**Flat-bed fibre-laser engraving machine for glass and mirrors**

**Who needs it and why**
- Glass workshops frost patterns on panes and strip the backing of mirrors. Masks and blasting are slow and dirty.
- We will build 60 machines a year. Users have no laser engineer, so operation and upkeep must suit workshop staff.

**Work**
- Sheets up to 1300 x 2500 mm, 3 to 15 mm thick and 125 kg. Patterns may reach every edge.
- Batches of small panes, placed against stops.
- Lines 0.1 mm wide or finer.
- Frost 300 x 300 mm at 0.05 mm line spacing within 10 minutes.
- Where a pattern is made in pieces, joints within 0.2 mm.
- Travel between work areas at 600 mm/s or more.

**Place**
- Floor area 4.5 x 3.2 m, with everything at full travel.
- Mass up to 1800 kg.
- Loading by hand, with the glass 650 to 900 mm above the floor.
- Single-phase 230 V, 50 Hz, 3.5 kW, on a 32 A circuit. No cooling water.
- Indoors, with glass chips and metal flakes about. The room has its own fume extraction.

**Safety**
- The machine stands in a closed laser room. It must connect to the room's door switch and warning lamp.
- An emergency stop on each long side.
- Powered axes stay at least 100 mm from the operator's controls (ISO 13854, hand).

**Operation and upkeep**
- Controls at standing height, with a 21.5 inch monitor on a VESA 100 mount.
- Chips are removed without dismantling.
- Guides are greased with hand tools, without taking axes apart.

## Design

**What the brief fixes**

A 15 mm sheet weighs 1.3 × 2.5 × 0.015 × 2500 = 122 kg. I design the table for 1500 N. The hard demands are a fine line over a large sheet, and a long sheet on a short floor.

**1. A small scanned field, carried over the sheet**

- One fixed scanner over the whole width needs a focal length of 650 / 0.349 = 1860 mm at 20° of optical deflection. With a 10 mm beam its spot is 1.27 × 0.001064 × 1860 / 10 = 0.25 mm, which is too coarse.
- A fixed head moved at 700 mm/s draws the 1800 m of lines in the frosting job in 43 minutes, which is too slow.
- I take two scan mirrors and a 163 mm lens. The ideal spot is 0.022 mm. Mirror swings of 10° each way reach 163 × 0.349 = 57 mm, enough for a 100 mm square field. At 2000°/s the spot runs at 11.4 m/s.

**2. The gantry moves and the glass stands still**

A sheet moving under a fixed bridge needs 2500 + 2400 = 4900 mm of floor. A moving gantry fits a 4 m machine. Working travels of 1200 x 2400 mm plus the field cover 1300 x 2500 mm, and each axis has 10 mm more to each buffer.

**3. A bed that stays level under a rolling load**

- A granite slab 3.83 x 1.86 x 0.2 m weighs 4.1 t. I weld the bed from S235 tube.
- The moving mass is about 270 kg by estimate. With the carriage at one end, one side carries about 1.55 kN.
- Midway between legs 1815 mm apart, a bare 200 x 100 x 5 top tube sinks 0.18 mm. A 3 x 500 mm side skin adds 31 million mm⁴ to the tube's 5.0 million, and the sag falls to about 0.025 mm.
- After stress relief, the seats of rails and racks are milled in one setting, with 3 mm shoulders as datums.

**4. Two racks for the gantry, one for the carriage**

- A 2.9 m ball screw with a 22 mm core whips at about 500 rpm. With a 20 mm lead it would need 2100 rpm.
- Driving one side only puts 2026 × 0.91 / 0.394 = 4.7 kN sideways on the guide blocks. So each upright has its own drive.
- Each rack drive is a 750 W, 2.4 N m servo with a 10:1 reducer and a 30-tooth, module 1.5 pinion. It gives 2.4 × 10 × 0.95 / 0.0225 = 1013 N, and 700 mm/s at 2970 rpm.
- With its rotors the gantry acts like 318 kg. At 3 m/s² it needs 950 N, and the two drives give 2026 N.
- The gantry runs on size 25 rails, with blocks 394 mm apart. The carriage runs on size 20.

**5. A beam that doesn't spoil the focus**

The depth of focus is about π × 0.011² / 0.001064 = 0.36 mm each way. The 200 x 220 mm aluminium profile has about 7 × 10⁷ mm⁴. The 56 kg carriage bends it 550 × 1540³ / (48 × 70 000 × 7 × 10⁷) = 0.009 mm. One dowel sits in a round hole and the other in a slot, so the distance between the uprights needn't be exact.

**6. Focus for every thickness**

A 100 mm slide on a 16 x 5 ball screw puts the focus 703 to 803 mm above the floor. Glass 15 mm thick on the 20 mm pegs has its top at 792 mm. The 20 kg slide needs 196 N and the drive gives 1450 N. The motor's brake holds the slide when power is off.

**7. Loading, chips and stray light**

- The table is made of slotted profiles, with its top at 757 mm. It rolls by hand, and a plunger locks it for loading or 182 mm further back for work. There the field reaches exactly the edges of a full sheet laid to the fences.
- The fences locate small panes, which lie on the bearers or on five movable pegs. Pegs and middle fence come off for sheets longer than 1120 mm.
- Eight steel hoppers catch most of the chips, and each empties through a 50 mm outlet. They also stop most of the light that passes the glass, which has spread to about 18 mm at their floors. Through the gaps beside the table's tracks, up to 20 mm wide, some of it reaches the room's floor. It can burn a foot or litter there, so steel strips must close these gaps.

**8. Fibre, cables and stopping**

- The air-cooled 100 W laser rides on the gantry, so its fibre crosses only the carriage's chain. That chain bends at R150, and the fibre allows R100.
- Ten cables run in the gantry's chain.
- Limit sensors sit 50 mm before the buffers. Braking at rated force takes 46 mm, delay included.
- A coasting gantry carries 78 J into two 50 J buffers.
- Stop buttons, key switch and room door share a two-channel safety relay. It brakes the axes, then cuts their power after 0.5 s.

**Making, at 60 a year**

- Bed and uprights: sawn tube and laser-cut plate, welded, seats machined afterwards, powder coated.
- Covers: 1.5 mm steel, laser-cut and folded. This volume doesn't carry press tools.
- Beam: its own extruded section, 120 m a year, with only the seats milled.
- Table: stock profile sawn to length.
- Carriage and optics plates: milled aluminium, anodised.
- Pinions: C45, hobbed, teeth induction hardened.
- Bought: guides, racks, reducers, servos, ball screw, laser, scan head, lens, chains, bellows, support-arm joints and electrics.

**Assembly and service**

1. Weld, relieve, mill and paint the bed, then level it on six feet.
2. Push rails and racks against their shoulders and screw them down. Fit stops and blocks.
3. Bolt on the uprights and set the beam on its dowels. A window in each column reaches the screws beneath it.
4. Fit the gantry's two drives, then the uprights' covers. Slotted motor plates set each mesh.
5. Fit the beam's rails and rack, the carriage with its drive, the focus slide and the optics, the beam's bellows and the carriage's housing, then the table on its blocks.
6. Fit the bed's bellows and covers, then electrics and chains. Lay the fibre in the opened chain, pass its head through the 80 x 48 mm slot into its holders, and close the optics box.
7. Fit the console.

For greasing, the paired blocks of each powered axis turn their nipples outward. The bellows are unscrewed at one end.

**Check against the brief**

- Sheet size and reach: met in nominal size only, 1300 x 2500 mm with nothing over. For tolerances of glass and fences the mirrors can swing 57 − 50 = 7 mm further on each side. Whether the lens stays sharp there is to be tested. The far end overhangs the table by 230 mm.
- Thickness: met, 15 mm.
- Sheet mass: not shown yet. Under 1500 N the four bearers sag 5 × 0.167 × 830⁴ / (384 × 70 000 × 100 000) = 0.15 mm between cross rails, but the grip of their corner brackets has to be worked out.
- Small panes: located by the fences, but their support is not shown yet for every size. The five pegs raise only one pane at a time. Gaps between bearers are up to 350 mm wide, so the smallest pane that can't tip has to be worked out, and rungs added for smaller ones.
- Line width: to be tested, 0.022 mm for an ideal beam.
- Frosting time: to be tested. Spot travel takes 2.6 minutes, but the glass may ask for less speed.
- Joints within 0.2 mm: to be tested. The pinion teeth are 0.1 mm thin, so fields are approached from one side.
- Speed: met, 700 mm/s.
- Floor: met without the left guard, 4.2 x 2.9 m with carriage and console at full travel. With the guard it is to be checked. The console's desk can swing about 0.18 m in front of the bed.
- Mass: met by estimate. The budget is 1350 kg, and the pieces add up nearer 1470 kg. That leaves 1800 − 1470 = 330 kg for the left guard and the strips.
- Loading height: met, 757 mm, or 777 mm on pegs.
- Supply: to be tested. The ratings add up to 3.27 kW before losses. At 90% efficiency that is 3.63 kW, so the controller must cap the drives' joint power. Accelerating the gantry takes only 950 × 0.7 = 665 W. The breaker is 25 A.
- No cooling water: met.
- Room door and lamp: met, through one socket.
- Emergency stops: met. The left one travels with the gantry until it moves to the guard.
- Hand gap at the controls: met at the console in normal travel, with 104 mm left where the gantry touches its buffers. Pressed in fully, they leave 84 mm, so the console must move 25 mm away from the gantry: the missing 100 − 84 = 16 mm, and 9 mm for play in its arm. Missed at the beam's left end, where the stop, start and reset buttons ride on the gantry itself. They must move to a fixed guard along the left side, 100 mm clear of all moving parts.
- Controls and monitor: met, desk at 958 mm, VESA 100.
- Chips: to be tested. They are swept through the outlets into a tray less than 150 mm high, which slides under the bed. Those that fall between the hoppers are swept from the floor, or off the strips once these close the gaps. Reach to the hoppers' plugs, 0.7 m in from the right side, is to be tested.
- Chips and flakes on guides and electrics: open. Bellows cover the gantry's and carriage's guides, and a mat filters the cabinet's air. The focus slide and the table's rails still need covers, and the laser's air inlet a filter.
- Greasing: to be tested. Each nipple's axis lies 5.5 mm from the plate on its block, so the gun needs a nozzle under 11 mm thick. Reach to the table's nipples is to be tested.

Still open:
- At the left end of travel the optics box stands 165 mm past the beam's end cap, and its hose 231 mm. The left guard must also keep people out of their path, with a sliding loading gate that stops the axes when opened. It has 3.2 − 2.9 = 0.3 m of floor, of which the hand gap and the buffers' stroke take 0.12 m.
- The buffers are sized for coasting. A gantry still driven at rated force adds 2026 × 0.02 = 41 J and bottoms them. On both axes, stronger ones of the same stroke and their brackets must be sized for the drives' peak force.
- The middle of each pinion's mesh lies 1.5 mm beyond the reducer's shaft end, so the reducer's radial rating must be confirmed.
- Nothing senses the glass surface, so a bow beyond the depth of focus blurs the line. At 1.6 mm out of focus even an ideal spot is 0.1 mm wide, so glass bowed further needs a height sensor on the slide.

The model that follows has none of these changes yet, and they hold up its release.

The one trade-off I accept: bearers directly under a pattern will be marked by the beam.

design.py (build123d, millimetres) builds the pieces and their assembly, and ends with product, the parts list, where each made piece names the folder of its shop programs. Its other words: bodies: what moves as one, the first standing still; joins: how the copies of a body hold; joints: a tree, each at 0 in the pose drawn; stops: copies that meet at the end of a range; couples: gears, screws, belts and cables; cables: drawn only; order: each copy with the way it comes from, and how far; show: about six seconds of the product at work; slings: cloth or cord fast to two bodies; carries: the load of its use; yearly: how many are made in a year; spec: the ratings, loads, sizes and flows of such a product; drives: what moves each axis; tools: tool points with their payload; unit: two parts of one bought reducer or screw. Part 1 of 6:

FILE: design.py
"""Moving-gantry fibre laser for glass and mirrors, 1325 class: bed, gantry (Y), carriage (X), focus slide (Z), two scan mirrors, console."""
import math
from collections import defaultdict, namedtuple
from contextlib import contextmanager
from functools import cache
from itertools import product as crossed

from build123d import *


# A pair (low, high) is a span. Heights are above the floor in every link. Pieces of the right side are drawn; the left are copies or mirrors.
UP, DOWN, RIGHT, LEFT, BACK, FRONT = (0, 0, 1), (0, 0, -1), (1, 0, 0), (-1, 0, 0), (0, 1, 0), (0, -1, 0)
LOW, HIGH = (Align.CENTER, Align.CENTER, Align.MIN), (Align.CENTER, Align.CENTER, Align.MAX)
CUT, HERE, ABOUT_FACE = Mode.SUBTRACT, Location(), Rot(0, 0, 180)
SHEET, LONG_BEND = 1.5, 3  # all covers; the inner radius of the two longest
PITCH = {3: 0.5, 4: 0.7, 5: 0.8, 6: 1.0, 8: 1.25, 12: 1.75, 16: 2.0, 20: 2.5}
CLEARANCE = {3: 3.4, 4: 4.5, 4.2: 4.5, 5: 5.5, 6: 6.6, 8: 9}
COUNTERBORE = {3: 6.5, 4: 8, 5: 9.5, 6: 11}
PILOT, CLINCH_HOLE = 3.2, 6.4  # for a 4.2 tapping screw and an M5 clinch nut
WASHER, PRESS, SLIP = 1.6, 0.03, 0.02  # ISO 7089 M6 and M8; a dowel's hole is reamed so much under or over

Screws = namedtuple("Screws", "kind d length seats")


def pm(half, centre=0):
    return centre - half, centre + half


def mid(span):
    return (span[0] + span[1]) / 2


def size(span):
    return span[1] - span[0]


def row(centre, pitch, count):
    return tuple(centre + pitch * (k - (count - 1) / 2) for k in range(count))


def seat(point, way, along=None):
    return Location(Plane(origin=point, z_dir=way, x_dir=along))


def seats(way, *coordinates):
    """A place at each crossing of the x, y and z given, with its z axis along way."""
    return [seat(p, way) for p in crossed(*(c if isinstance(c, tuple) else (c,) for c in coordinates))]


def cap(d, length, *where):
    return Screws("Cap screw", d, length, seats(*where))


def button(d, length, *where):
    return Screws("Button screw", d, length, seats(*where))


def tapping(*where, length=9.5):
    return Screws("Tapping screw", 4.2, length, seats(*where))


def mirrored(screws):
    flip = lambda v: (-v.X, v.Y, v.Z)
    return screws._replace(seats=[seat(flip(s.position), flip(s.z_axis.direction)) for s in screws.seats])


def both(screws):
    return screws._replace(seats=screws.seats + mirrored(screws).seats)


def moved(screws, *places):
    return screws._replace(seats=[place * s for place in places for s in screws.seats])


# ---------------------------------------------------------------- Axes
GANTRY_AT, CARRIAGE_AT = 1766, 260  # the beam's front face along the bed, the carriage's middle along the beam
UPRIGHT_X, UPRIGHT_Y = (750, 1050), (14, 565)  # the gantry's right upright; y from the beam's front face
Y_RANGE, X_RANGE, Z_RANGE = (-955, 1465), (-954, 266), (-90, 10)  # 2400 x 1200 worked, and 10 to each buffer
MIRROR_RANGE, CONSOLE_RANGE = (-10, 10), (-60, 0)  # the gantry meets its buffers 104 short of the console (ISO 13854: 100 for a hand)
TABLE_RANGE, TABLE_WORK = (-2, 940), 182  # loaded at 0; at TABLE_WORK the scan field reaches all of a 1300 x 2500 sheet laid to the fences

# ---------------------------------------------------------------- Guides, racks and drive units
Guide = namedtuple("Guide", "width height waist hole head sink screw top gap block_width length steel along across thread deep")
GUIDE_20 = Guide(20, 17.5, 14.6, 6, 9.5, 8.5, 5, 30, 4.6, 44, 77.5, 50.5, 36, 32, 5, 6)  # ISO 12090 size 20
GUIDE_25 = Guide(23, 22, 16.6, 7, 11, 9, 6, 40, 5.5, 48, 84, 58, 35, 35, 6, 8)  # ISO 12090 size 25
RAIL_PITCH, GUIDE_PLAY, SEAL = 60, 0.04, 4
MODULE, TEETH, RATIO, BACKLASH = 1.5, 30, 10, 0.1  # 14.1 mm a motor turn
PITCH_RADIUS, TOOTH_PITCH = MODULE * TEETH / 2, MODULE * math.pi
RACK_BACK, RACK_LINE, RACK_HEIGHT, RACK_SINK, RACK_HOLES = 8, 12.5, 19, 7, 125  # back and pitch line from the screws
PINION_Z, PINION_FACE, PINION_HUB, SHAFT, KEY = (-38, 4), 18, 38, 20, 6  # from the motor plate's underside; DIN 6885 key
KEY_Z, SET_SCREW_Z = (-25, 3), -8
MOTOR_PLATE, MOTOR_SLOTS, MESH_TRAVEL = (130, 110, 12), (50, 42), 3
REDUCER_D, REDUCER_PILOT, REDUCER_BOLTS, REDUCER_BODY, REDUCER_LONG, REDUCER_SHAFT = 80, 60, 70, 60, 95, 40  # size 80 planetary
SERVO, SERVO_PILOT, SERVO_BOLTS, SERVO_SHAFT, SERVO_REACH = 80, 70, 90, 19, 35  # IEC 72 80 mm servo flange
SERVO_FLANGE, SERVO_BODY, SERVO_LONG, SPIGOT = 8, 74, 132, 3
DRIVE_HOLE = 90  # lets the pinion and the reducer's screws through
REDUCER_SCREWS = cap(6, 20, DOWN, pm(REDUCER_BOLTS / 8**0.5), pm(REDUCER_BOLTS / 8**0.5), 0)
SERVO_SCREWS = cap(5, 16, UP, pm(SERVO_BOLTS / 8**0.5), pm(SERVO_BOLTS / 8**0.5), SERVO_FLANGE)
DRIVE_SCREWS = cap(8, 25, UP, pm(MOTOR_SLOTS[0]), pm(MOTOR_SLOTS[1]), MOTOR_PLATE[2] + WASHER)
PINION_SCREW = Screws("Set screw", 6, 6, seats(RIGHT, SHAFT / 2 + 2.5 + 6, 0, SET_SCREW_Z))
SHOULDER = 3  # the datum edge beside each long rail and rack
# A stop's face looks along +x. Its hydraulic buffer takes the axis coasting at 700 mm/s (with the rotors, Y 78 J on 2 x 50 J, X 20 J on 25 J) and then bottoms
Stop = namedtuple("Stop", "angle wall height thread flats body cap screws")
Y_STOP = Stop(50, 9, 33, 20, 26, 110, 18, cap(8, 25, UP, (-20, -39), 0, 9))
X_STOP = Stop(40, 8, 30, 14, 19, 90, 12, cap(6, 20, UP, (-16, -31), 0, 8))
STOP_WIDE, BUFFER_PITCH, BUFFER_NUT, BUFFER_NOSE, BUFFER_STROKE, BUFFER_CAP = 35, 1.5, 6, 14, 20, 12
BUFFER_LONG = BUFFER_NOSE + BUFFER_STROKE + BUFFER_CAP
# The plate passes 3 over the limit sensor, 50 before the buffer. From there 100 mm/s is allowed; a faster axis is braked at rated force, in 46 with 10 ms of delay
SENSOR, SENSOR_LEAD, RISER = (30, 18, 10), 50, (32, 20, 12)
SENSOR_X = BUFFER_LONG + SENSOR_LEAD
SENSOR_SCREWS = cap(3, 25, UP, pm(9.5, SENSOR_X), 0, RISER[2] + SENSOR[2] - 3.5)

# ---------------------------------------------------------------- Bed
BED_Y, FRAME_X, SKIN = (155, 3985), (728, 928), 3
BED_TOP, BED_LOW, TOP_TUBE, TOP_WALL = 652, 152, 100, 5
LEG, LEG_WALL, SOLE_Z = 200, 6, (57, 77)
LEG_Y = row(mid(BED_Y), (size(BED_Y) - LEG) / 2, 3)
TIE, TIE_WALL, CROSS_Y = 100, 4, row(mid(BED_Y), 850, 5)
VENT, VENT_AT = 6, seats(DOWN, 0, 0, -TIE / 2)
FOOT_D, FOOT_PAD, FOOT_DISC, FOOT_STEM = 105, 8, 20, 20
SIDE_X = FRAME_X[1] + SKIN
Y_MID = GANTRY_AT + mid(UPRIGHT_Y) + mid(Y_RANGE)  # the middle of the gantry's track
Y_RAIL_X, Y_RAIL_LONG, RAIL_BED = 840, 2970, (50, 20, 1500)
Y_RACK_X, Y_RACK_LONG, RACK_BED, RACK_BED_LONG = 900, 2680, 35, 1590
TABLE_RAIL_X, TABLE_RAIL_Y, TABLE_RAIL_EVERY, TABLE_BED = (-705, -32, 32, 705), (375, 3765), 5, (50, 20, 1700)
RAIL_Z, RACK_Z = BED_TOP + RAIL_BED[1], BED_TOP + RACK_BED
Y_DRIVE = (Y_RACK_X + RACK_LINE + PITCH_RADIUS, Y_MID - GANTRY_AT - 38 * TOOTH_PITCH)  # in the gantry
BELLOWS_PLATE, BELLOWS_FRAME, CLOTH = 6, 2, 1
Y_BELLOWS_X, Y_BELLOWS_Z, Y_PLEAT, Y_PLEATS, Y_FRAME_TOP = (738, 935), (655, 763), 13, 120, 783
HOPPER_X, HOPPER_RIM, HOPPER_FLOOR, HOPPER_DEEP, HOPPER_LIP, HOPPER_BEND = 360, (300, 365), (165, 230), 180, 40, 6
HOPPER_OUTLET = 50  # chips are swept out through it into a bucket; its plug is steel, as the beam falls on it through the glass

# Front and rear covers
COVER_Z, COVER_X, COVER_BACK, COVER_CHAMFER = (192, 763), 934, 160, 27
FACET_X, FACET, COVER_LAP = (740, 806), 30, 20  # the facet's outer crease at the bottom and at the top
PANEL_TOP, EAR_X = 665, (734, 745)
FASCIA_Y, FASCIA_Z, FASCIA_X, FASCIA_LIP = 5, (464, 663), (710, 733), 16
TRIM_Z = (433, 463)
FRONT_ANGLE, ANGLE_WALL, ANGLE_X = 50, 5, 920
TRAY_X, TRAY_Y, TRAY_WALL, TRAY_SIDE, TRAY_BAR = 727, (156, 352), 691, 680, (10, 35)
COVER_SCREW_X = (-600, 0, 600)
PANEL_TOP_SCREWS = button(5, 10, UP, COVER_SCREW_X, 130, PANEL_TOP)
PANEL_LOW_SCREWS = button(5, 10, DOWN, COVER_SCREW_X, 130, COVER_Z[0])
FASCIA_SCREWS = tapping(BACK, COVER_SCREW_X, FACET + SHEET, (FASCIA_Z[0] + 10, FASCIA_Z[1] - 10))
TRIM_SCREWS = button(5, 10, BACK, COVER_SCREW_X, FACET + SHEET, mid(TRIM_Z))
TRAY_SCREWS = button(5, 10, FRONT, COVER_SCREW_X, TRAY_Y[1] - SHEET, 666)
LEG_SCREWS = button(5, 10, BACK, 0, LEG / 2 + SHEET, (220, 500))
BED_TURN = Location((0, 2 * mid(BED_Y), 0), (0, 0, 180))

# Duct, cabinet and console stub on the right side
STUB_Y, DUCT_Y, CABINET_Y = (162, 305), (305, 1989), (1990, 3965)
DUCT_X, DUCT_Z, CABINET_TOP, STUB_WALL = (SIDE_X, 1061), (185, 315), 517, 6
MOUTH_X, MOUTH_TOP = (SIDE_X, 1048), 441  # open toward the bed, so that the cover comes off its cables
GLAND_PLATE_X, GLAND_PLATE_Z, GLAND_PLATE_THICK = (SIDE_X + 1, 1055), (DUCT_Z[1], 467), 12
END_WALL = 3  # the gland wall and the cabinet's end are welded to the bed, so the cover carries no lead but its earth
GLAND_WALL_Y, GLAND_WINDOW, CABINET_END_Y = CABINET_Y[0] + SHEET + GLAND_PLATE_THICK, (86, 46), CABINET_Y[1] - END_WALL
GLAND_PLATE_SCREWS = tapping(BACK, pm(40, mid(GLAND_PLATE_X)), GLAND_WALL_Y + END_WALL, 410, length=13)
COVER_BAR, COVER_BAR_LONG = 16, 1660
BAR_PLACES = [Pos(SIDE_X + COVER_BAR / 2, mid(y), z) for y, top in ((DUCT_Y, DUCT_Z[1]), (CABINET_Y, CABINET_TOP)) for z in (DUCT_Z[0] + SHEET + COVER_BAR / 2, top - SHEET - COVER_BAR / 2)]
BAR_TOP_SCREWS = button(5, 10, UP, 0, row(0, 520, 4), COVER_BAR / 2 + SHEET)
BAR_LOW_SCREWS = button(5, 10, DOWN, 0, row(0, 520, 4), -COVER_BAR / 2 - SHEET)
DUCT_SCREWS = [moved(BAR_LOW_SCREWS, BAR_PLACES[0]), moved(BAR_TOP_SCREWS, BAR_PLACES[1])]
CABINET_SCREWS = [moved(BAR_LOW_SCREWS, BAR_PLACES[2]), moved(BAR_TOP_SCREWS, BAR_PLACES[3])]
DOOR_Y, DOOR_Z, DOOR_LAP = (3650, 3938), (222, 485), 16
DOOR_SCREWS = tapping(RIGHT, DUCT_X[1] + SHEET, DOOR_Y[0] + 8, pm(90, mid(DOOR_Z)))
DOOR_LOCK = seat((DUCT_X[1] + SHEET, 3898, mid(DOOR_Z)), RIGHT, BACK)
LOCK_D, LOCK_TONGUE, LATCH = 19, 36, (30, 130, 6)
FAN, FAN_AT, INLET_AT, DOOR_SOCKET_AT, MAIN_SWITCH_AT = 92, (996, 430), (970, 232), (1025, 232), (1005, 320)  # x and z on the cabinet's end
INLET, DOOR_SOCKET, MAIN_SWITCH = (seat((x, CABINET_Y[1], z), BACK, RIGHT) for x, z in (INLET_AT, DOOR_SOCKET_AT, MAIN_SWITCH_AT))
AIR_INLET, FILTER_MAT = (1005, 2240), (86, 250, 10)  # x and y in the cabinet's floor
FAN_SCREWS = tapping(BACK, pm(41.25, FAN_AT[0]), CABINET_Y[1], pm(41.25, FAN_AT[1]))

# Electrics, all. Each unit: y, z, length, height, depth, terminals
PANEL_Y, PANEL_Z, PANEL_SHEET = (2130, 3930), (214, 494), 2
PANEL_X, PANEL_BARS = SIDE_X + COVER_BAR + PANEL_SHEET, [seat((SIDE_X + COVER_BAR / 2, mid(PANEL_Y), z), RIGHT, DOWN) for z in (PANEL_Z[0] + 12, PANEL_Z[1] - 12)]
PANEL_SCREWS = moved(BAR_TOP_SCREWS, *[at * Pos(0, 0, PANEL_SHEET - SHEET) for at in PANEL_BARS])
DRIVER_Y = row(2540, 200, 4)
UNITS = {"Servo drive": (DRIVER_Y, 320, 170, 150, 55, 10), "Computer": ((3065,), 300, 200, 120, 60, 6), "Scanner supply": ((3065,), 420, 159, 97, 30, 6),
         "Motion and marking controller": ((3285,), 295, 160, 110, 35, 12), "Control supply": ((3285,), 420, 159, 97, 30, 7), "Laser supply": ((3515,), 300, 225, 124, 41, 9),
         "Mains filter": ((3790,), 275, 110, 60, 45, 5), "Safety relay": ((3632,), 415, 45, 100, 95, 6), "Contactor": ((3708, 3783), 400, 45, 80, 86, 4), "Breaker": ((3865,), 400, 36, 85, 72, 2),
         "Mains terminals": ((2640,), 438, 120, 50, 50, 10), "Control terminals": ((2840,), 438, 96, 50, 45, 8), "Earth bar": ((3790,), 333, 144, 24, 22, 14)}
EAR, SENSOR_WAY = 14, (3405, 425, 16)  # the Y sensors' leads come in at this y and z
SENSOR_DROP, NUT_M6, LUG, LOCK_WASHER = (45, 12), 5.2, 1, 0.7  # the holes down through the top tubes; what an earth stud carries
PANEL_EARTH, BED_EARTH = seat((PANEL_X, 3895, 270), RIGHT, UP), seat((SIDE_X, 1900, 280), RIGHT, BACK)
COVER_EARTH, HATCH_EARTH = seat((1020, 3720, DUCT_Z[0] + SHEET), UP, BACK), seat((DUCT_X[1], 3740, 270), LEFT, BACK)
EARTH_SCREW = cap(6, 16, UP, 0, 0, LOCK_WASHER + LUG)
BOARD, BOARD_AT, BOARD_HOLES, BOARD_STAND = (170, 80, 2.4), (3505, 422), (80, 35), 8
BOARD_TERMINALS = {"Y sensor 1": (-68, 34), "Y sensor 2": (-55, 34), "Y sensor 3": (-42, 34), "Y sensor 4": (-29, 34), "Room door": (-10, 34), "Console": (11, 34), "Z brake": (42, 34), "Supply": (66, 34),
                   "Gantry": (-48, -34), "Controller": (2, -34), "Safety relay": (48, -34)}
BOARD_PLACE = seat((PANEL_X + BOARD_STAND, *BOARD_AT), RIGHT, BACK)
BOARD_SCREWS = cap(3, 6, UP, pm(BOARD_HOLES[0]), pm(BOARD_HOLES[1]), BOARD[2])
UNIT_SCREWS = {name: tapping(RIGHT, PANEL_X + 2, tuple(y for centre in ys for y in pm(long / 2 + EAR / 2, centre)), z) for name, (ys, z, long, *_) in UNITS.items()}

# ---------------------------------------------------------------- Table of 30-series profiles, 8 mm slots
PROFILE, BEARER, SLOT, SLOT_LIP, SLOT_WIDE, SLOT_DEEP, CORE = 30, 90, 8.2, 2.2, 16.5, 8.9, 6.8
PAD_Z = RAIL_Z + GUIDE_20.top
PAD_THICK, PAD_X, PAD_Y, PAD_BLOCK, PAD_PORT = 25, (-95, 30), (-15, 110), 40, (-33, 94)  # from the rail and from the cross rail above it
TABLE_Z, TABLE_X, TABLE_Y = PAD_Z + PAD_THICK + PROFILE / 2, 735, (400, 2670)  # middles of the frame's profiles in z and y; half the table's width in x
BEARER_X, CROSS_ROWS, RUNG_Y = (-530, -220, 220, 530), (1170, 2000), (665, 900, 1450, 2230, 2450)
FENCE_X, FENCE_Y, STRAP_X = -688, 1550, (-596, -251, 197, 575)
PEGS, PEG_D, PEG_HIGH = ((-500, 780), (-190, 780), (-50, RUNG_Y[0]), (190, 740), (500, 740)), 34, 20
PEG_BORE, PEG_FLOOR = 13, 6.4
BRACKET, BRACKET_WALL, BRACKET_HOLE = 28, 4, PROFILE / 2
STRAP = (25, 58, 3)
PAD_BLOCK_SCREWS = cap(5, 30, UP, pm(GUIDE_20.across / 2), pm(GUIDE_20.along / 2, PAD_BLOCK), PAD_THICK / 2)
PAD_SLOT_SCREWS = cap(6, 35, DOWN, (-82, -58), 0, -PAD_THICK / 2 - WASHER)
# The front right pad's port takes the index plunger, the rear outer ones a dog that runs between two buffers
TABLE_DOG, DOG_HEAD = cap(16, 25, DOWN, *PAD_PORT, -PAD_THICK / 2), 24
INDEX_X, INDEX_Y, INDEX_BAR, INDEX_Z = TABLE_RAIL_X[3] + PAD_PORT[0], TABLE_Y[0] + PAD_PORT[1], 16, (BED_TOP + 3, PAD_Z - 2)
INDEX_PIN, PIN_LIFT, PLUNGER_HEX, PLUNGER_KNOB = 8, 10, (19, 8), (28, 20)
TABLE_BUFFER, TABLE_BUFFER_Z, TABLE_STOP = (20, 15), 690, 30

# ---------------------------------------------------------------- Gantry: y from the beam's front face
BEAM_X, BEAM_Y, BEAM_Z = 1000, (0, 200), (1020, 1240)
BEAM_WALLS, BEAM_RIB, BEAM_GUSSET, BEAM_PORT = (12, 6, 12, 10), 5, 18, 13  # front, rear, floor, top
X_RAIL_Z, X_RAIL_LONG, X_RACK_Y, X_RACK_LONG, X_STOP_Y = (1060, 1200), 1700, 120, 1340, 45
X_RACK_X, X_RACK_LAND = CARRIAGE_AT - 73 * TOOTH_PITCH, (X_RACK_Y - RACK_BACK - 12, X_RACK_Y - RACK_BACK)
X_RAIL_LAND = (X_RAIL_Z[0] + GUIDE_20.width / 2, X_RAIL_Z[1] - GUIDE_20.width / 2)
UPRIGHT_TOP, TOWER_Y, TOWER_TOP = 1003, 290, 1268
NOTCH_X, NOTCH_TOP, SIGHT_SLOT = 970, 790, (894, 968)
PLATE = 15
FOOT_Z = (RAIL_Z + GUIDE_25.top, RAIL_Z + GUIDE_25.top + PLATE)
FOOT_X, FOOT_Y = (UPRIGHT_X[0] + SHEET, UPRIGHT_X[1] - SHEET), (UPRIGHT_Y[0] + SHEET, UPRIGHT_Y[1] - SHEET)
HEAD_Z = (BEAM_Z[0] - PLATE, BEAM_Z[0])
COLUMN, COLUMN_WALL, COLUMN_AT, Y_BLOCKS = 150, 6, (865, 108), (95, 489)
COLUMN_WINDOW = (100, 170, 12, 120)  # width, height, corner and middle; behind the hatch, over the front block's screws
APRON_TOP, SKIRT_Y, SKIRT_Z = 800, (21, 559), (BED_TOP + 6, FOOT_Z[1] + 3)
GANTRY_EARTHS = [seat((1010, y, FOOT_Z[1]), UP, FRONT) for y in (200, 260)]  # from the bed, and on to the carriage
END_PLATE, CAP_X, CAP_Y, CAP_Z = 10, (1000, 1052), (-50, 289), (1004, 1326)
STOP_BUTTON, LAMPS, BRUSH_AT = (93, 1228), ((88, 179), 1275), (45, 1320)  # y and z on the end caps
STOP_RING = (40, 2)
BRUSH_GRIP, BRUSH_WIDE, BRUSH_STEPS, CLIP_BACK = 16, 50, (-83, -134, -184), 3  # the ends of handle, ferrule and bristles, from the top
GUARD_X, GUARD_Y, GUARD_LOW = (937, 1035), (20, 480), 612
JUNCTION_X, JUNCTION_Y, JUNCTION_Z = (718, 750), (210, 455), (880, 1000)
HATCH_Y, HATCH_Z = (58, 545), (774, 1002)
TOWER_SEAM = 1195
HATCH_LOCK = seat((UPRIGHT_X[1] + SHEET, 98, 906), RIGHT, FRONT)
X_BELLOWS_Y, X_BELLOWS_Z, X_PLEAT, X_PLEATS, X_FRAME_TOP = (-42, 265), (1004, 1303), 20, (26, 40), 1322
LASER_X, LASER_Y, LASER_Z, SHELF_SHEET = (220, 640), (215, 495), (1033, 1143), 3
CHAIN_TRAY_X, CHAIN_TRAY_Y, CHAIN_TRAY_Z, TRAY_ARMS = (-745, 100), (305, 415), 1271, (-680, -310, 90)
ARM_FLANGE, ARM_HOLE = 30, (245, 1185, 56)
OUTLET_X, OUTLET_TOP = (-63, 53), 1345
Y_BLOCK_SCREWS = cap(6, 22, UP, pm(GUIDE_25.across / 2, Y_RAIL_X), tuple(y for b in Y_BLOCKS for y in pm(GUIDE_25.along / 2, b)), FOOT_Z[1])
BEAM_SCREWS = cap(8, 30, DOWN, (770, 975), (45, 155), HEAD_Z[0])
BEAM_DOWEL, DOWEL_D, DOWEL_LONG, BENCH_DOWEL_D = (975, 75), 10, 26, 8
DOWEL_SLOT = 16
END_SCREWS = cap(8, 25, RIGHT, BEAM_X + END_PLATE, (BEAM_Y[0] + BEAM_PORT, BEAM_Y[1] - BEAM_PORT), (BEAM_Z[0] + BEAM_PORT, BEAM_Z[1] - BEAM_PORT))
CAP_SCREWS = button(4, 10, BACK, BEAM_X + END_PLATE / 2, CAP_Y[1], (1290, 1310)), button(4, 10, UP, BEAM_X + END_PLATE / 2, (-20, 230), CAP_Z[1])
INNER_LOW_SCREWS = button(5, 10, LEFT, UPRIGHT_X[0] - SHEET, (50, 290, 530), mid(FOOT_Z))
INNER_TOP_SCREWS = button(5, 10, LEFT, UPRIGHT_X[0], (75, 180), mid(HEAD_Z))
OUTER_LOW_SCREWS = button(5, 10, RIGHT, UPRIGHT_X[1], (50, 530), mid(FOOT_Z))
OUTER_REAR_SCREWS = tapping(BACK, UPRIGHT_X[1] - 14, UPRIGHT_Y[1] + SHEET, (850, 1220))
GUARD_SCREWS = tapping(UP, GUARD_X[1] - 15, pm(170, mid(GUARD_Y)), FOOT_Z[1], length=22)
JUNCTION_SCREWS = tapping(LEFT, JUNCTION_X[0] - SHEET, pm(100, mid(JUNCTION_Y)), mid(JUNCTION_Z), length=45)
HATCH_SCREWS = tapping(RIGHT, UPRIGHT_X[1] + SHEET, HATCH_Y[1] - 8, pm(80, mid(HATCH_Z)))
CLIP_SCREWS = tapping(RIGHT, CAP_X[1] + CLIP_BACK, pm(26, BRUSH_AT[0]), BRUSH_AT[1] - 35)
SHELF_SCREWS = cap(6, 12, BACK, row(mid(LASER_X), 180, 3), BEAM_Y[1] + SHELF_SHEET, X_RAIL_Z)
LASER_SCREWS = cap(6, 12, DOWN, pm(180, mid(LASER_X)), pm(110, mid(LASER_Y)), LASER_Z[0] - SHELF_SHEET)
ARM_SCREWS = cap(6, 12, BACK, -18, BEAM_Y[1] + SHELF_SHEET, (1150, 1200))
ARM_TRAY_SCREWS = button(4, 10, UP, -18, (CHAIN_TRAY_Y[0] + 9, CHAIN_TRAY_Y[1] - 9), CHAIN_TRAY_Z + SHEET)
OUTLET_SCREWS = tapping(FRONT, pm(40, mid(OUTLET_X)), CHAIN_TRAY_Y[0] - SHEET, CHAIN_TRAY_Z + 12)
Y_FRAME_X = pm(60, mid(Y_BELLOWS_X))
APRON_SCREWS = [button(4, 8, FRONT, Y_FRAME_X, FOOT_Y[0] - BELLOWS_FRAME, 773), button(4, 8, BACK, Y_FRAME_X, FOOT_Y[1] + BELLOWS_FRAME, 773)]
BELLOWS_PLATE_SCREWS = button(4, 12, FRONT, pm(60), -BELLOWS_PLATE / 2, Y_BELLOWS_Z[1] - 18)
X_FRAME_Y, X_FRAME_Z = (20, 200), 1313

# Cable chains: pivots 67 apart, 60 high
CHAIN_PITCH, CHAIN_HIGH, CHAIN_WALL, CHAIN_PIN, CHAIN_TONGUE = 67, 60, 1.2, 19, 40
X_CHAIN_Y, X_CHAIN_WIDE, X_LOOP, X_CHAIN_END = mid(CHAIN_TRAY_Y), 76, (-490, 150), -110  # the loop's centre and radius
Y_CHAIN_X, Y_CHAIN_WIDE, Y_LOOP, Y_CHAIN_END, Y_CHAIN_TOP = 997, 100, (985, 195), 1940, 912
X_CHAIN_LOW, Y_CHAIN_LOW = CHAIN_TRAY_Z + SHEET + CHAIN_HIGH / 2, DUCT_Z[1] + CHAIN_HIGH / 2
X_CHAIN_TOP = X_CHAIN_LOW + 2 * X_LOOP[1]
CHAIN_LUG, CHAIN_POST, CHAIN_POST_X = 22, 6, (945, 983, 1046)  # the Y chain's flange, and the post behind the cover that tows it
CHAIN_ARM, CHAIN_ARM_X, CHAIN_ARM_FOOT = 4, -185, ((160, 225), (1372, 1420))  # the X chain's end lies on its tongue
LANE = 13  # each cable of the Y chain: its lane, its layer and its diameter
Y_LANES = {"Y right": (-2, 0, 11), "Y left": (-1, 0, 11), "X": (0, 0, 11), "Z": (1, 0, 11), "laser supply": (2, 0, 10),
           "earth": (-2, 1, 4), "pointer": (-1, 1, 3), "scanner": (0, 1, 8), "laser control": (1, 1, 6), "signals": (2, 1, 8)}

# ---------------------------------------------------------------- Carriage and slide: x from the carriage's middle, y as in the gantry
CARRIAGE_X, CARRIAGE_Y, CARRIAGE_Z = 137, (-GUIDE_20.top - 25, -GUIDE_20.top), (984, 1422)
X_BLOCKS, Z_RAIL_X, Z_RAIL_Z, Z_BLOCKS = pm(90), pm(87.5), (990, 1380), (1130, 1268)
TROUGH_X, TROUGH_LOW, TROUGH_FLOOR = 37, 1070, -38
DECK_Z, DECK_BACK = (BEAM_Z[1] + 25, BEAM_Z[1] + 25 + PLATE), 225
X_DRIVE_Y = X_RACK_Y + RACK_LINE + PITCH_RADIUS
CARRIAGE_EARTH = seat((-95, 120, DECK_Z[1]), UP, BACK)
HOSE_D, HOSE_HOLE, CHEEK_SLOT = 28, (54, 1365), (140, 1365)
HOSE_SLOT, FIBRE_BEND = (80, 48), 100  # the output head is spliced to the fibre and goes through the cheek with it; the fibre's least radius
HOUSING_TOP, HOUSING_BACK, HOUSING_LOW, FACE_LOW, MOTOR_NOTCH = 1640, 244, (1405, 1324), 1446, (42, 1573)
CHAIN_BOX_Y, CHAIN_BOX_Z = (227, 410), (1365, 1637)
SIDE_HATCH_Y, SIDE_HATCH_Z = (25, 228), (1364, 1521)
HOUSING_HOLES = seats(LEFT, -CARRIAGE_X - SHEET, row(110, 85, 3), 1507) + seats(LEFT, -CARRIAGE_X, (280, 365), 1507)
SIDE_LOCK = seat((CARRIAGE_X + 2 * SHEET, 188, 1455), RIGHT, BACK)
SLIDE_X, SLIDE_Y, SLIDE_Z, SLIDE_NOTCH = 128, (CARRIAGE_Y[0] - GUIDE_20.top - PLATE, CARRIAGE_Y[0] - GUIDE_20.top), (975, 1372), (48, 1323)
SCREW_Y, SCREW_D, LEAD, SCREW_LOW, JOURNAL, DRIVE_END = -61, 16, 5, 1095, 12, 10  # 1605 ball screw
BEARING = (12, 28, 8)  # 7001, a pair
BEARING_PROUD = 0.6  # the pair stands so far out of the yoke, so that the cap clamps the outer rings
YOKE_X, YOKE_Y, YOKE_Z, YOKE_FLOOR, YOKE_GAP, YOKE_CAP = 34, (-83, TROUGH_FLOOR), (1322, 1423), 1344, 23, 8
FLANGE, COUPLING_D, COUPLING_Z = (92, 84, 14), 38, (1362, 1417)
MOTOR_Z = YOKE_Z[1] + FLANGE[2]
NUT_D, NUT_FLANGE, NUT_FLATS, NUT_BOLTS, NUT_BLOCK_X, NUT_BLOCK_Z = 28, (48, 10), 40, 38, 33, (1205, 1245)  # DIN 69051 nut
TOP_STOP, TOP_STOP_Z = (24, 40), (SLIDE_Z[1] + Z_RANGE[1], 1440)
LOW_STOP, LOW_STOP_X, LOW_STOP_Z = (20, 12), pm(22), (1083, NUT_BLOCK_Z[0] + Z_RANGE[0])  # the nut block lands on them
Z_SENSOR_X, Z_SENSOR_Z, FLAG_Z = 121, (1240, 1356), 1335
X_BLOCK_SCREWS = cap(5, 20, FRONT, tuple(x for b in X_BLOCKS for x in pm(GUIDE_20.along / 2, b)), CARRIAGE_Y[1] - 15, tuple(z for r in X_RAIL_Z for z in pm(GUIDE_20.across / 2, r)))
DECK_SCREWS = cap(6, 30, FRONT, (-112, -55, 55, 112), CARRIAGE_Y[0] + 7, mid(DECK_Z))
CHEEK_X = CARRIAGE_X - PLATE / 2
CHEEK_SCREWS = cap(6, 30, FRONT, CHEEK_X, CARRIAGE_Y[0] + 7, (1305, 1395))
CHEEK_LOW_SCREWS = cap(6, 25, DOWN, CHEEK_X, (80, 170), DECK_Z[0])
YOKE_SCREWS = cap(5, 20, BACK, pm(28.5), CARRIAGE_Y[1], (1333, 1395))
YOKE_CAP_SCREWS = cap(4, 16, DOWN, pm(20), pm(14, SCREW_Y), YOKE_Z[0] - YOKE_CAP)  # tightened crosswise to 1 N m
FLANGE_SCREWS = cap(4, 16, UP, pm(28.5), pm(10, SCREW_Y), MOTOR_Z - 8.5)
FLANGE_PINS = seats(UP, pm(mid((YOKE_GAP, YOKE_X))), SCREW_Y, YOKE_Z[1])  # a pin in each of the yoke's legs centres the motor over the screw
PIN_CORE = (2.8, 7)  # the drilled hole that a pin's blind seat is reamed from
NUT_SCREWS = cap(5, 20, UP, pm(NUT_BOLTS / 8**0.5), pm(NUT_BOLTS / 8**0.5, SCREW_Y), NUT_BLOCK_Z[1] + NUT_FLANGE[1])
NUT_BLOCK_SCREWS = cap(5, 20, FRONT, pm(26), SLIDE_Y[0] + 6, pm(9, mid(NUT_BLOCK_Z) + 2))
Z_BLOCK_SCREWS = cap(5, 12, FRONT, tuple(x for r in Z_RAIL_X for x in pm(GUIDE_20.across / 2, r)), SLIDE_Y[1] - 7, tuple(z for b in Z_BLOCKS for z in pm(GUIDE_20.along / 2, b)))
TOP_STOP_SCREWS = cap(6, 45, FRONT, 0, CARRIAGE_Y[0] - TOP_STOP[1] + 8, (1393, 1412))
LOW_STOP_SCREWS = cap(5, 20, FRONT, 0, TROUGH_FLOOR - LOW_STOP[1], pm(8, mid(LOW_STOP_Z)))
Z_SENSOR_SCREWS = cap(3, 20, FRONT, Z_SENSOR_X, CARRIAGE_Y[0] - 14, pm(8))
FLAG_SCREWS = cap(4, 16, FRONT, Z_SENSOR_X - 2, SLIDE_Y[0] + 7, pm(8, FLAG_Z))
HOUSING_SCREWS = [button(4, 10, way, way[0] * (CARRIAGE_X + SHEET), (0, 100, 200), low + 9) for way, low in zip((LEFT, RIGHT), HOUSING_LOW)]
CHAIN_BOX_SCREWS = both(tapping(RIGHT, CARRIAGE_X + SHEET, 236, (1450, 1610)))
CHAIN_ARM_SCREWS = cap(6, 16, RIGHT, PLATE - CARRIAGE_X + CHAIN_ARM, (172, 212), 1390)
FACE_SCREWS = tapping(FRONT, pm(CARRIAGE_X - 8), CARRIAGE_Y[0], (1495, 1592))
FACE_TOP_SCREWS = tapping(FRONT, pm(88), CARRIAGE_Y[0], HOUSING_TOP - 9)
SIDE_HATCH_SCREWS = tapping(RIGHT, CARRIAGE_X + 2 * SHEET, SIDE_HATCH_Y[0] + 8, (1440, 1500))

# Optics
BENCH_X, BENCH_Y, BENCH_Z = (-410, SLIDE_X), (SLIDE_Y[0] - PLATE, SLIDE_Y[0]), (964, 1242)
BENCH_HOLE, BENCH_WINDOW = (30, 1185, 50), (38, 1092, 115, 32)
BOX_X, BOX_FRONT, BOX_Z, BOX_BAR, BOX_BAR_X = (-523, -76), -230, (977, 1234), 12, (-520, -140)
AXIS_Y, AXIS_Z, LENS_AT = -190, 1030, (61, -174)  # the beam runs along +x; the mirrors are 16 apart
SCAN_X, SCAN_Y, SCAN_Z, SCAN_WALL = (18, 118), (-223, -125), (998, 1089), 4
LENS_D, LENS_THREAD, LENS_LOW, WORKING_DISTANCE = 85, 79, 961, 168  # M79 x 1
TUBE_D, TUBE_BORE, TUBE_FLANGE, TUBE_BOLTS, TUBE_PILOT, TUBE_SPIGOT, MOUNT_X = 42, 20, (62, 8), 52, 30, 5, -96
SCAN_SPIGOT, ACCESS, CLOCK_D, CLOCK_LONG, CLOCK_OUT = 3, 7.6, 3, 10, 4  # a pin clocks the tube at each end
OPTIC_D, HOLDER, HOLDER_X = 44, (20, 64), (-380, -300, -230, -160)
GROOVE_X, GROOVE_DEEP, GROOVE_PLAY = (-402, -66), 3, 0.2  # all holders and the tube's mount are pushed against the lower wall of one milled groove
STAY_X, STAY_Z, STAY_SHEET, STAY_POST, STAY_POST_D = (-74, 56), 1115, 3, (40, -170), 28
BOX_OUTLET = seat((BOX_X[1], LENS_AT[1], STAY_Z - 25), RIGHT)
HOSE_LOOP, HOSE_LOOP_X = 125, -450  # the hose swings round the box's corner and ends on the beam's axis
GLAND_X, GLAND_Y, GLAND_Z, HOSE_NOTCH = (BOX_X[0] + SHEET, BOX_X[0] + SHEET + 17), (AXIS_Y - 30, BENCH_Y[0]), (1008, 1090), (1054, 44)
HOSE_SLANT = math.degrees(math.asin((HOSE_LOOP_X - mid(GLAND_X)) / HOSE_LOOP))
HOSE_GLAND = Pos(HOSE_LOOP_X, AXIS_Y, AXIS_Z + HOSE_LOOP) * Rot(0, HOSE_SLANT, 0) * seat((0, 0, -HOSE_LOOP), RIGHT)
GLAND_SCREWS = button(4, 10, BACK, mid(GLAND_X), BENCH_Y[0] + SHEET, pm(28, mid(GLAND_Z)))
GLAND_CAP_SCREWS = cap(4, 40, FRONT, mid(GLAND_X), GLAND_Y[0], pm(32, mid(GLAND_Z)))
BENCH_SCREWS = cap(6, 20, FRONT, (-57, -22, 73, 108), BENCH_Y[0] + 7, (1170, 1203)), cap(6, 20, FRONT, (-57, 108), BENCH_Y[0] + 7, 984)
BENCH_DOWELS, SPARE_HOLES = seats(FRONT, (-45, 95), BENCH_Y[1] - 10, 1225), seats(FRONT, (-55, -35), BENCH_Y[0], (1050, 1152))
HOLDER_SCREWS = cap(6, 20, BACK, 0, BENCH_Y[1] - 7, pm(20, AXIS_Z))
GRIP_SCREWS = [Screws("Set screw", 6, 10, seats(FRONT, 0, AXIS_Y - OPTIC_D / 2 - 10, AXIS_Z)), Screws("Set screw", 6, 10, seats(UP, 0, AXIS_Y, AXIS_Z + OPTIC_D / 2 + 10))]
TUBE_PATTERN = pm(TUBE_BOLTS / 8**0.5, AXIS_Y), pm(TUBE_BOLTS / 8**0.5, AXIS_Z)
TUBE_X = (MOUNT_X + HOLDER[0] / 2, SCAN_X[0])
SCAN_SCREWS = cap(4, 16, LEFT, TUBE_X[1] - TUBE_FLANGE[1], *TUBE_PATTERN)
round_beam = lambda x, way, *angles: [seat((x, AXIS_Y + TUBE_BOLTS / 2 * math.cos(a), AXIS_Z + TUBE_BOLTS / 2 * math.sin(a)), way) for a in map(math.radians, angles)]
MOUNT_SCREWS = Screws("Cap screw", 4, 25, round_beam(MOUNT_X - HOLDER[0] / 2 + 2.5, LEFT, 0, 90, 180, 270))
CLOCK_PINS = round_beam(TUBE_X[0], LEFT, 22.5) + round_beam(TUBE_X[1], RIGHT, 22.5)
BOX_BAR_Z = (BOX_Z[0] + SHEET + BOX_BAR / 2, BOX_Z[1] - SHEET - BOX_BAR / 2)
BOX_BAR_SCREWS = cap(5, 25, BACK, (-370, -250), BENCH_Y[1], 0)
BOX_BACK_SCREWS = button(4, 10, BACK, (-500, -435), BENCH_Y[0] + SHEET, 0)
BOX_SCREWS = [button(4, 10, way, (-420, -200), BENCH_Y[0] - BOX_BAR / 2, z) for way, z in ((DOWN, BOX_Z[0]), (UP, BOX_Z[1]))]
STAY_SCREWS = button(5, 10, FRONT, (-60, -15), BENCH_Y[0] - STAY_SHEET, STAY_Z + 18)
STAY_POST_SCREW = cap(5, 35, UP, *STAY_POST, STAY_Z + STAY_SHEET)

# ---------------------------------------------------------------- Console: the arm runs along +x from the swivel
SWIVEL_AT, ARM_TURN, ARM_REACH, HEAD_TURN = (996, 233), 58, 420, -4
ARM_TUBE, ARM_WALL, ARM_Z, SOCKET, SOCKET_WALL = (44, 60), 4, 115, 60, 6
HEAD_SOCKET, SOCKET_PLAY, SOCKET_LEAD = 46, 1.4, 1
SWIVEL_D, SWIVEL_FLANGE, SWIVEL_BORE, SWIVEL_PIN = 86, (104, 8), 24, (36, 6)
ARM_X, POST_Z = (50, ARM_REACH - 38), (ARM_Z + 40, 937)
DESK_X, DESK_Y, DESK_Z, DESK_RIM, DESK_SHEET = (-285, 285), (-315, -88), 955, 16, 3
DESK_PLATE_X, DESK_PLATE_Y, DESK_PLATE, DESK_BORE = pm(75), (-280, 52), 8, 32  # takes a person's lean on the desk
PEDESTAL_X, PEDESTAL_TOE, PEDESTAL_KNEE, PEDESTAL_TOP, PEDESTAL_BACK = 104, -73, (-28, 1020), 1270, 88
MONITOR, MONITOR_TILT, MONITOR_RISE, BEZEL = (512, 302, 35), 15.5, 189, 14  # its middle lies MONITOR_RISE up the pedestal's face
KEYBOARD, KEYBOARD_AT, MOUSE, MOUSE_AT = (305, 112, 12), (-55, -178), (62, 100, 30), (175, -200)
SWIVEL_SCREWS = cap(6, 16, DOWN, pm(43), pm(43), DUCT_Z[0] - SWIVEL_FLANGE[1])
ARM_TUBE_SCREWS = [cap(4, 10, UP, pm(14, x), pm(11), ARM_Z + ARM_TUBE[1] / 2 + SOCKET_WALL) for x in (ARM_X[0] + SOCKET / 2, ARM_X[1] - SOCKET / 2)]
POST_SCREWS = [cap(4, 10, LEFT, ARM_REACH - ARM_TUBE[1] / 2 - SOCKET_WALL, pm(11), pm(14, z)) for z in (POST_Z[0] + SOCKET / 2 + 5, POST_Z[1] - 25)]
DESK_SCREWS = cap(6, 20, UP, pm(40), pm(40), DESK_Z + DESK_SHEET)
PEDESTAL_SCREWS = tapping(DOWN, pm(PEDESTAL_X - 13), (-35, 30), DESK_Z)
MONITOR_PLACE = Location((0, *PEDESTAL_KNEE), (90 - MONITOR_TILT, 0, 0)) * Pos(0, MONITOR_RISE)
PEDESTAL_HOLE = MONITOR_PLACE * Pos(35, 20 - MONITOR_RISE)
PEDESTAL_FACE_SCREWS = both(moved(tapping(RIGHT, PEDESTAL_X, (45 - MONITOR_RISE, 200 - MONITOR_RISE), -12), MONITOR_PLACE))
PEDESTAL_CROWN = (PEDESTAL_KNEE[0] + (PEDESTAL_TOP - PEDESTAL_KNEE[1]) * math.tan(math.radians(MONITOR_TILT)), PEDESTAL_TOP)
VESA_SCREWS = cap(4, 10, DOWN, pm(50), pm(50), -SHEET)  # VESA 100
CONSOLE_STOP, KEY_SWITCH = (seat((PEDESTAL_X, y, z), RIGHT, BACK) for y, z in ((52, 1120), (62, 1185)))  # on the side away from the gantry

# ---------------------------------------------------------------- Places and screws that join two assemblies
GANTRY = Pos(0, GANTRY_AT)
CARRIAGE = GANTRY * Pos(CARRIAGE_AT, 0)
ARM = Pos(*SWIVEL_AT) * Rot(0, 0, ARM_TURN)
DESK = ARM * Pos(ARM_REACH, 0) * Rot(0, 0, HEAD_TURN - ARM_TURN)
Y_DRIVE_PLACES = [Pos(*Y_DRIVE, FOOT_Z[1]), Pos(-Y_DRIVE[0], Y_DRIVE[1], FOOT_Z[1]) * Rot(0, 0, 180)]
X_DRIVE_PLACE = Pos(0, X_DRIVE_Y, DECK_Z[1]) * Rot(0, 0, 90)
Z_MOTOR_PLACE = Pos(0, SCREW_Y, MOTOR_Z)
Y_STOP_PLACES = [seat((0, GANTRY_AT + FOOT_Y[0] + Y_RANGE[0] - BUFFER_LONG, RACK_Z), UP, BACK), seat((0, GANTRY_AT + FOOT_Y[1] + Y_RANGE[1] + BUFFER_LONG, RACK_Z), UP, FRONT)]
X_STOP_PLACES = [seat((CARRIAGE_AT - CARRIAGE_X + X_RANGE[0] - BUFFER_LONG, X_STOP_Y, BEAM_Z[1]), UP, RIGHT), seat((CARRIAGE_AT + CARRIAGE_X + X_RANGE[1] + BUFFER_LONG, X_STOP_Y, BEAM_Z[1]), UP, LEFT)]
Y_RAIL_PLACE, TABLE_RAIL_PLACE = seat((0, Y_MID, RAIL_Z), UP, BACK), seat((0, mid(TABLE_RAIL_Y), RAIL_Z), UP, BACK)
X_RAIL_PLACES = [seat((0, 0, z), FRONT, RIGHT) for z in X_RAIL_Z]
Z_RAIL_PLACES = [seat((x, CARRIAGE_Y[0], mid(Z_RAIL_Z)), FRONT, UP) for x in Z_RAIL_X]
Y_RACK_PLACES = [seat((Y_RACK_X, Y_MID, RACK_Z), UP, FRONT), seat((-Y_RACK_X, Y_MID, RACK_Z), UP, BACK)]
X_RACK_PLACE = Pos(X_RACK_X, X_RACK_Y, BEAM_Z[1])
Y_CHAIN_SCREWS = (button(5, 10, UP, pm(25, Y_CHAIN_X), Y_CHAIN_END + CHAIN_TONGUE / 2, DUCT_Z[1] + CHAIN_WALL),
                  button(5, 10, FRONT, pm(25, Y_CHAIN_X), UPRIGHT_Y[0] - CHAIN_WALL, Y_CHAIN_TOP - CHAIN_HIGH / 2 - 12))
X_CHAIN_SCREWS = (button(5, 10, UP, X_CHAIN_END + CHAIN_TONGUE / 2, pm(25, X_CHAIN_Y), CHAIN_TRAY_Z + SHEET + CHAIN_WALL),
                  button(5, 16, UP, -CARRIAGE_X - CHAIN_TONGUE / 2, pm(25, X_CHAIN_Y), X_CHAIN_TOP - CHAIN_HIGH / 2 + CHAIN_WALL))
CHEEK_FRAME_SCREWS = button(4, 10, RIGHT, CARRIAGE_X + BELLOWS_FRAME, X_FRAME_Y, X_FRAME_Z)
END_FRAME_SCREWS = button(4, 10, LEFT, BEAM_X - BELLOWS_FRAME, X_FRAME_Y, X_FRAME_Z)


def rail_screws(guide, length, every=1):
    """Every so many holes, counted from both ends."""
    holes = row(0, RAIL_PITCH, int((length - 16) // RAIL_PITCH) + 1)
    used = tuple(x for k, x in enumerate(holes) if min(k, len(holes) - 1 - k) % every == 0)
    return cap(guide.screw, guide.screw * 5 - 5, UP, used, 0, guide.height - guide.sink)


def within(screws, span):
    return screws._replace(seats=[s for s in screws.seats if span[0] < s.position.Y < span[1]])


def rack_screws(length):
    return cap(6, 25, UP, row(0, RACK_HOLES, int((length - 40) // RACK_HOLES) + 1), 0, RACK_HEIGHT - RACK_SINK)


Y_RAIL_SCREWS = moved(rail_screws(GUIDE_25, Y_RAIL_LONG), Y_RAIL_PLACE)
TABLE_RAIL_SCREWS = moved(rail_screws(GUIDE_20, size(TABLE_RAIL_Y), TABLE_RAIL_EVERY), TABLE_RAIL_PLACE)
X_RAIL_SCREWS = moved(rail_screws(GUIDE_20, X_RAIL_LONG), *X_RAIL_PLACES)
Z_RAIL_SCREWS = moved(rail_screws(GUIDE_20, size(Z_RAIL_Z)), *Z_RAIL_PLACES)
Y_RACK_SCREWS = moved(rack_screws(Y_RACK_LONG), Pos(-Y_RACK_X, 0) * Y_RACK_PLACES[0])
X_RACK_SCREWS = moved(rack_screws(X_RACK_LONG), X_RACK_PLACE)


# ================================================================ Features
def block(x, y, z, mode=Mode.ADD):
    with Locations((mid(x), mid(y), mid(z))):
        Box(abs(size(x)), abs(size(y)), abs(size(z)), mode=mode)


def rod(d, span, place=Location(), mode=Mode.ADD):
    """A cylinder over that span of the place's z axis."""
    with Locations(place * Pos(0, 0, mid(span))):
        Cylinder(d / 2, size(span), mode=mode)


def drill(places, d, depth):
    with Locations(*places):
        Cylinder(d / 2, depth, align=HIGH, mode=CUT)


def clear(*sets):
    for screws in sets:
        drill(screws.seats, CLEARANCE[screws.d], screws.length)


def pilot(*sets):
    for screws in sets:
        drill(screws.seats, PILOT, screws.length)


def counterbore(*sets):
    for screws in sets:
        clear(screws)
        with Locations(*screws.seats):
            Cylinder(COUNTERBORE[screws.d] / 2, 12, align=LOW, mode=CUT)


def tap_through(*sets, past=10):
    for screws in sets:
        drill(screws.seats, screws.d, screws.length + past)


def tap_blind(*sets):
    """Thread two pitches past the screw's tip, the core two pitches more, and the drill's point."""
    for screws in sets:
        pitch = PITCH[screws.d]
        core, depth = round(screws.d - pitch, 1), screws.length + 4 * pitch
        drill(screws.seats, screws.d, screws.length + 2 * pitch)
        drill(screws.seats, core, depth)
        with Locations(*[s * Pos(0, 0, -depth) for s in screws.seats]):
            Cone(0, core / 2, core / 2 / math.tan(math.radians(59)), align=HIGH, mode=CUT)


def lead_in(place, d, width=0.5):
    """The chamfer at the mouth of a bore."""
    with Locations(place):
        Cone(d / 2, d / 2 + width, width, align=HIGH, mode=CUT)


def tube(plane, width, height, wall, length):
    """A length of rectangular hollow section, from the plane along its normal."""
    with BuildSketch(plane) as section:
        RectangleRounded(width, height, 2 * wall)
        RectangleRounded(width - 2 * wall, height - 2 * wall, wall, mode=CUT)
    extrude(section.sketch, amount=length)


def prism(plane, corners, length, mode=Mode.ADD, both_ways=False):
    with BuildSketch(plane) as outline:
        Polygon(*corners, align=None)
    extrude(outline.sketch, amount=length, dir=plane.z_dir, both=both_ways, mode=mode)


def slots(plane, centres, length, width, depth, angle=0):
    with BuildSketch(plane) as shape:
        with Locations(*centres):
            SlotOverall(length, width, rotation=angle)
    extrude(shape.sketch, amount=depth, both=True, mode=CUT)

def fold(t, outward, *outlines, r=None):
    """Folded sheet, inner radius r or t, from the sharp outlines of its outer faces. Each after the first is bent up along its first edge."""
    outlines, r = [[Vector(p) for p in outline] for outline in outlines], r or t
    flat = lambda corners: Face(Wire.make_polygon(corners))
    edges = lambda outline: zip(outline, outline[1:] + outline[:1])
    on = lambda p, a, b: (p - a).length + (p - b).length < (b - a).length + 1e-6
    sharp, normals, bends = [flat(o) for o in outlines], [Vector(outward).normalized()], []

    def inward(k, a, b):
        way = sharp[k].normal_at().cross(b - a).normalized()
        return way if sharp[k].is_inside((a + b) / 2 + way * 0.5) else -way

    def trim(k, a, b, depth):
        along, way = (b - a).normalized() * t, inward(k, a, b)
        faces[k] = faces[k].cut(flat([a - along - way * 0.01, b + along - way * 0.01, b + along + way * depth, a - along + way * depth]))

    faces = list(sharp)
    for k, (a, b, *_) in enumerate(outlines[1:], 1):
        parent = next(i for i in range(k) if any(on(a, p, q) and on(b, p, q) for p, q in edges(outlines[i])))
        along, u, v, normal = (b - a).normalized(), inward(parent, a, b), inward(k, a, b), normals[parent]
        normals.append(along.cross(v) * -along.cross(u).dot(normal))
        angle, convex = (-u).get_angle(v), v.dot(normal) < 0
        radius = r + t if convex else r
        setback = radius * math.tan(math.radians(angle / 2))
        trim(parent, a, b, setback)
        trim(k, a, b, setback)
        bends.append((a, b, along, u * setback, normal, normal * (-radius if convex else radius), (-u).cross(v), angle))
    for k, outline in enumerate(outlines[1:], 1):  # flanges that meet at a corner stop short of each other
        for a, b in list(edges(outline))[1:]:
            others = [(p, q) for i, o in enumerate(outlines) if i not in (0, k) for p, q in edges(o)]
            meets = any(on(a, p, q) and on(b, p, q) or on(p, a, b) and on(q, a, b) for p, q in others)
            if meets and not any(on(p, a, b) and on(q, a, b) for p, q, *_ in bends):
                trim(k, a, b, t + 0.2)
    solids = [Solid.extrude(face.faces()[0], normal * -t) for face, normal in zip(faces, normals)]
    ends = [p for a, b, *_ in bends for p in (a, b)]
    for a, b, along, back, normal, centre, axis, angle in bends:
        a, b = (p + along * way * (r + 2 * t) * (sum((p - q).length < 1e-3 for q in ends) > 1) + back for p, way in ((a, 1), (b, -1)))
        solids.append(Solid.revolve(flat([a, b, b - normal * t, a - normal * t]), angle, Axis(a + centre, axis)))
    add(solids[0].fuse(*solids[1:]))


def wall(spans, base, side, depth=None):
    """The outline of a box's side, starting with the edge that it shares with the base; with no side, the base."""
    i = max(range(3), key=lambda k: abs(base[k]))
    j = max(range(3), key=lambda k: abs(side[k])) if side else (i + 1) % 3
    k, near = 3 - i - j, spans[i][base[i] > 0]
    far = near - base[i] * (depth or size(spans[i]))
    point = lambda *values: tuple(dict(zip((i, j, k), values))[axis] for axis in range(3))
    if not side:
        return [point(near, spans[j][a], spans[k][b]) for a, b in ((0, 0), (1, 0), (1, 1), (0, 1))]
    return [point(level, spans[j][side[j] > 0], spans[k][end]) for level, end in ((near, 0), (near, 1), (far, 1), (far, 0))]


def pan(t, spans, base, *sides, depths={}, r=None):
    fold(t, base, wall(spans, base, None), *[wall(spans, base, side, depths.get(side)) for side in sides], r=r)


def left_hand(piece):
    with BuildPart() as left:
        add(mirror(piece, about=Plane.YZ, mode=Mode.PRIVATE))
    return left.part


# ================================================================ Bed
def make_top_tube():
    with BuildPart() as part:
        tube(Plane.XZ.offset(-size(BED_Y) / 2), LEG, TOP_TUBE, TOP_WALL, size(BED_Y))
        drill(seats(UP, pm(SENSOR_DROP[0]), SENSOR_WAY[0] - mid(BED_Y), TOP_TUBE / 2), SENSOR_DROP[1], TOP_TUBE)
    return part.part


def make_leg():
    with BuildPart() as part:
        tube(Plane.XY.offset(SOLE_Z[1]), LEG, LEG, LEG_WALL, BED_TOP - TOP_TUBE - SOLE_Z[1])
        tap_through(LEG_SCREWS)
    return part.part


def make_sole_plate():
    with BuildPart() as part:
        with BuildSketch():
            RectangleRounded(LEG, LEG, 2 * LEG_WALL)
            Circle(FOOT_STEM / 2, mode=CUT)
        extrude(amount=size(SOLE_Z))
    return part.part


def make_side_tube():
    length = LEG_Y[1] - LEG_Y[0] - LEG
    with BuildPart() as part:
        tube(Plane.XZ.offset(-length / 2), TIE, TIE, TIE_WALL, length)
        drill(VENT_AT, VENT, TIE_WALL)
    return part.part


def make_cross_member():
    with BuildPart() as part:
        tube(Plane.YZ.offset(-FRAME_X[0]), TIE, TIE, TIE_WALL, 2 * FRAME_X[0])
        drill(VENT_AT, VENT, TIE_WALL)
    return part.part


def make_left_skin():
    with BuildPart() as part:
        block((-SIDE_X, -FRAME_X[1]), BED_Y, (BED_LOW, BED_TOP))
    return part.part


def make_right_skin():
    with BuildPart() as part:
        block((FRAME_X[1], SIDE_X), BED_Y, (BED_LOW, BED_TOP))
        drill(seats(RIGHT, SIDE_X, *SENSOR_WAY[:2]), SENSOR_WAY[2], SKIN)
        drill([BED_EARTH], CLEARANCE[6], SKIN)
    return part.part


def make_rail_bed():
    """The front length of the right side; the rail is pushed against its inner shoulder."""
    y, half = (Y_MID - RAIL_BED[2], Y_MID), RAIL_BED[0] / 2
    with BuildPart() as part:
        block(pm(half), y, (BED_TOP, RAIL_Z))
        block((-half, -GUIDE_25.width / 2), y, (RAIL_Z, RAIL_Z + SHOULDER))
        tap_blind(within(Y_RAIL_SCREWS, y))
    return part.part


def rack_bed(end):
    """From the track's middle to the right side's front (-1) or rear (1) stop."""
    y, stop = sorted((Y_MID, Y_MID + end * RACK_BED_LONG)), Y_STOP_PLACES[end > 0]
    with BuildPart() as part:
        block(pm(RACK_BED / 2), y, (BED_TOP, RACK_Z))
        block((-RACK_BED / 2, -RACK_BACK), (Y_MID, Y_MID + end * Y_RACK_LONG / 2), (RACK_Z, RACK_Z + SHOULDER))
        tap_blind(within(Y_RACK_SCREWS, y), moved(Y_STOP.screws, stop), moved(SENSOR_SCREWS, stop))
    return part.part


def make_rack_bed():
    return rack_bed(-1)


def make_mirrored_rack_bed():
    return rack_bed(1)


def make_table_bed():
    y = (mid(BED_Y) - TABLE_BED[2], mid(BED_Y))
    with BuildPart() as part:
        block(pm(TABLE_BED[0] / 2), y, (BED_TOP, RAIL_Z))
        tap_blind(within(TABLE_RAIL_SCREWS, y))
    return part.part


def make_index_bar():
    """One hole for loading, one for work."""
    with BuildPart() as part:
        block(pm(INDEX_BAR / 2, INDEX_X), (INDEX_Y - 20, INDEX_Y + TABLE_WORK + 20), INDEX_Z)
        drill(seats(UP, INDEX_X, (INDEX_Y, INDEX_Y + TABLE_WORK), INDEX_Z[1]), INDEX_PIN + SLIP, size(INDEX_Z))
    return part.part


def make_table_stop():
    """Its face is y = 0 and looks along +y."""
    with BuildPart() as part:
        block(pm(INDEX_BAR / 2), (-TABLE_STOP, 0), (BED_TOP, INDEX_Z[1]))
        drill(seats(BACK, 0, 0, TABLE_BUFFER_Z), 6, TABLE_STOP)
    return part.part


def make_tray_bar():
    with BuildPart() as part:
        block(pm(COVER_SCREW_X[2] + 50), (TRAY_Y[1], TRAY_Y[1] + TRAY_BAR[0]), (BED_TOP, BED_TOP + TRAY_BAR[1]))
        tap_through(TRAY_SCREWS)
    return part.part


def make_front_angle():
    top = PANEL_TOP - SHEET
    with BuildPart() as part:
        block(pm(ANGLE_X), (BED_Y[0] - FRONT_ANGLE, BED_Y[0]), (top - ANGLE_WALL, top))
        block(pm(ANGLE_X), (BED_Y[0] - ANGLE_WALL, BED_Y[0]), (top - FRONT_ANGLE, top))
        tap_through(PANEL_TOP_SCREWS)
    return part.part


def make_bellows_plate():
    with BuildPart() as part:
        block(pm(size(Y_BELLOWS_X) / 2 - 14), pm(BELLOWS_PLATE / 2), (BED_TOP, Y_BELLOWS_Z[1] - 2))
        clear(BELLOWS_PLATE_SCREWS)
    return part.part
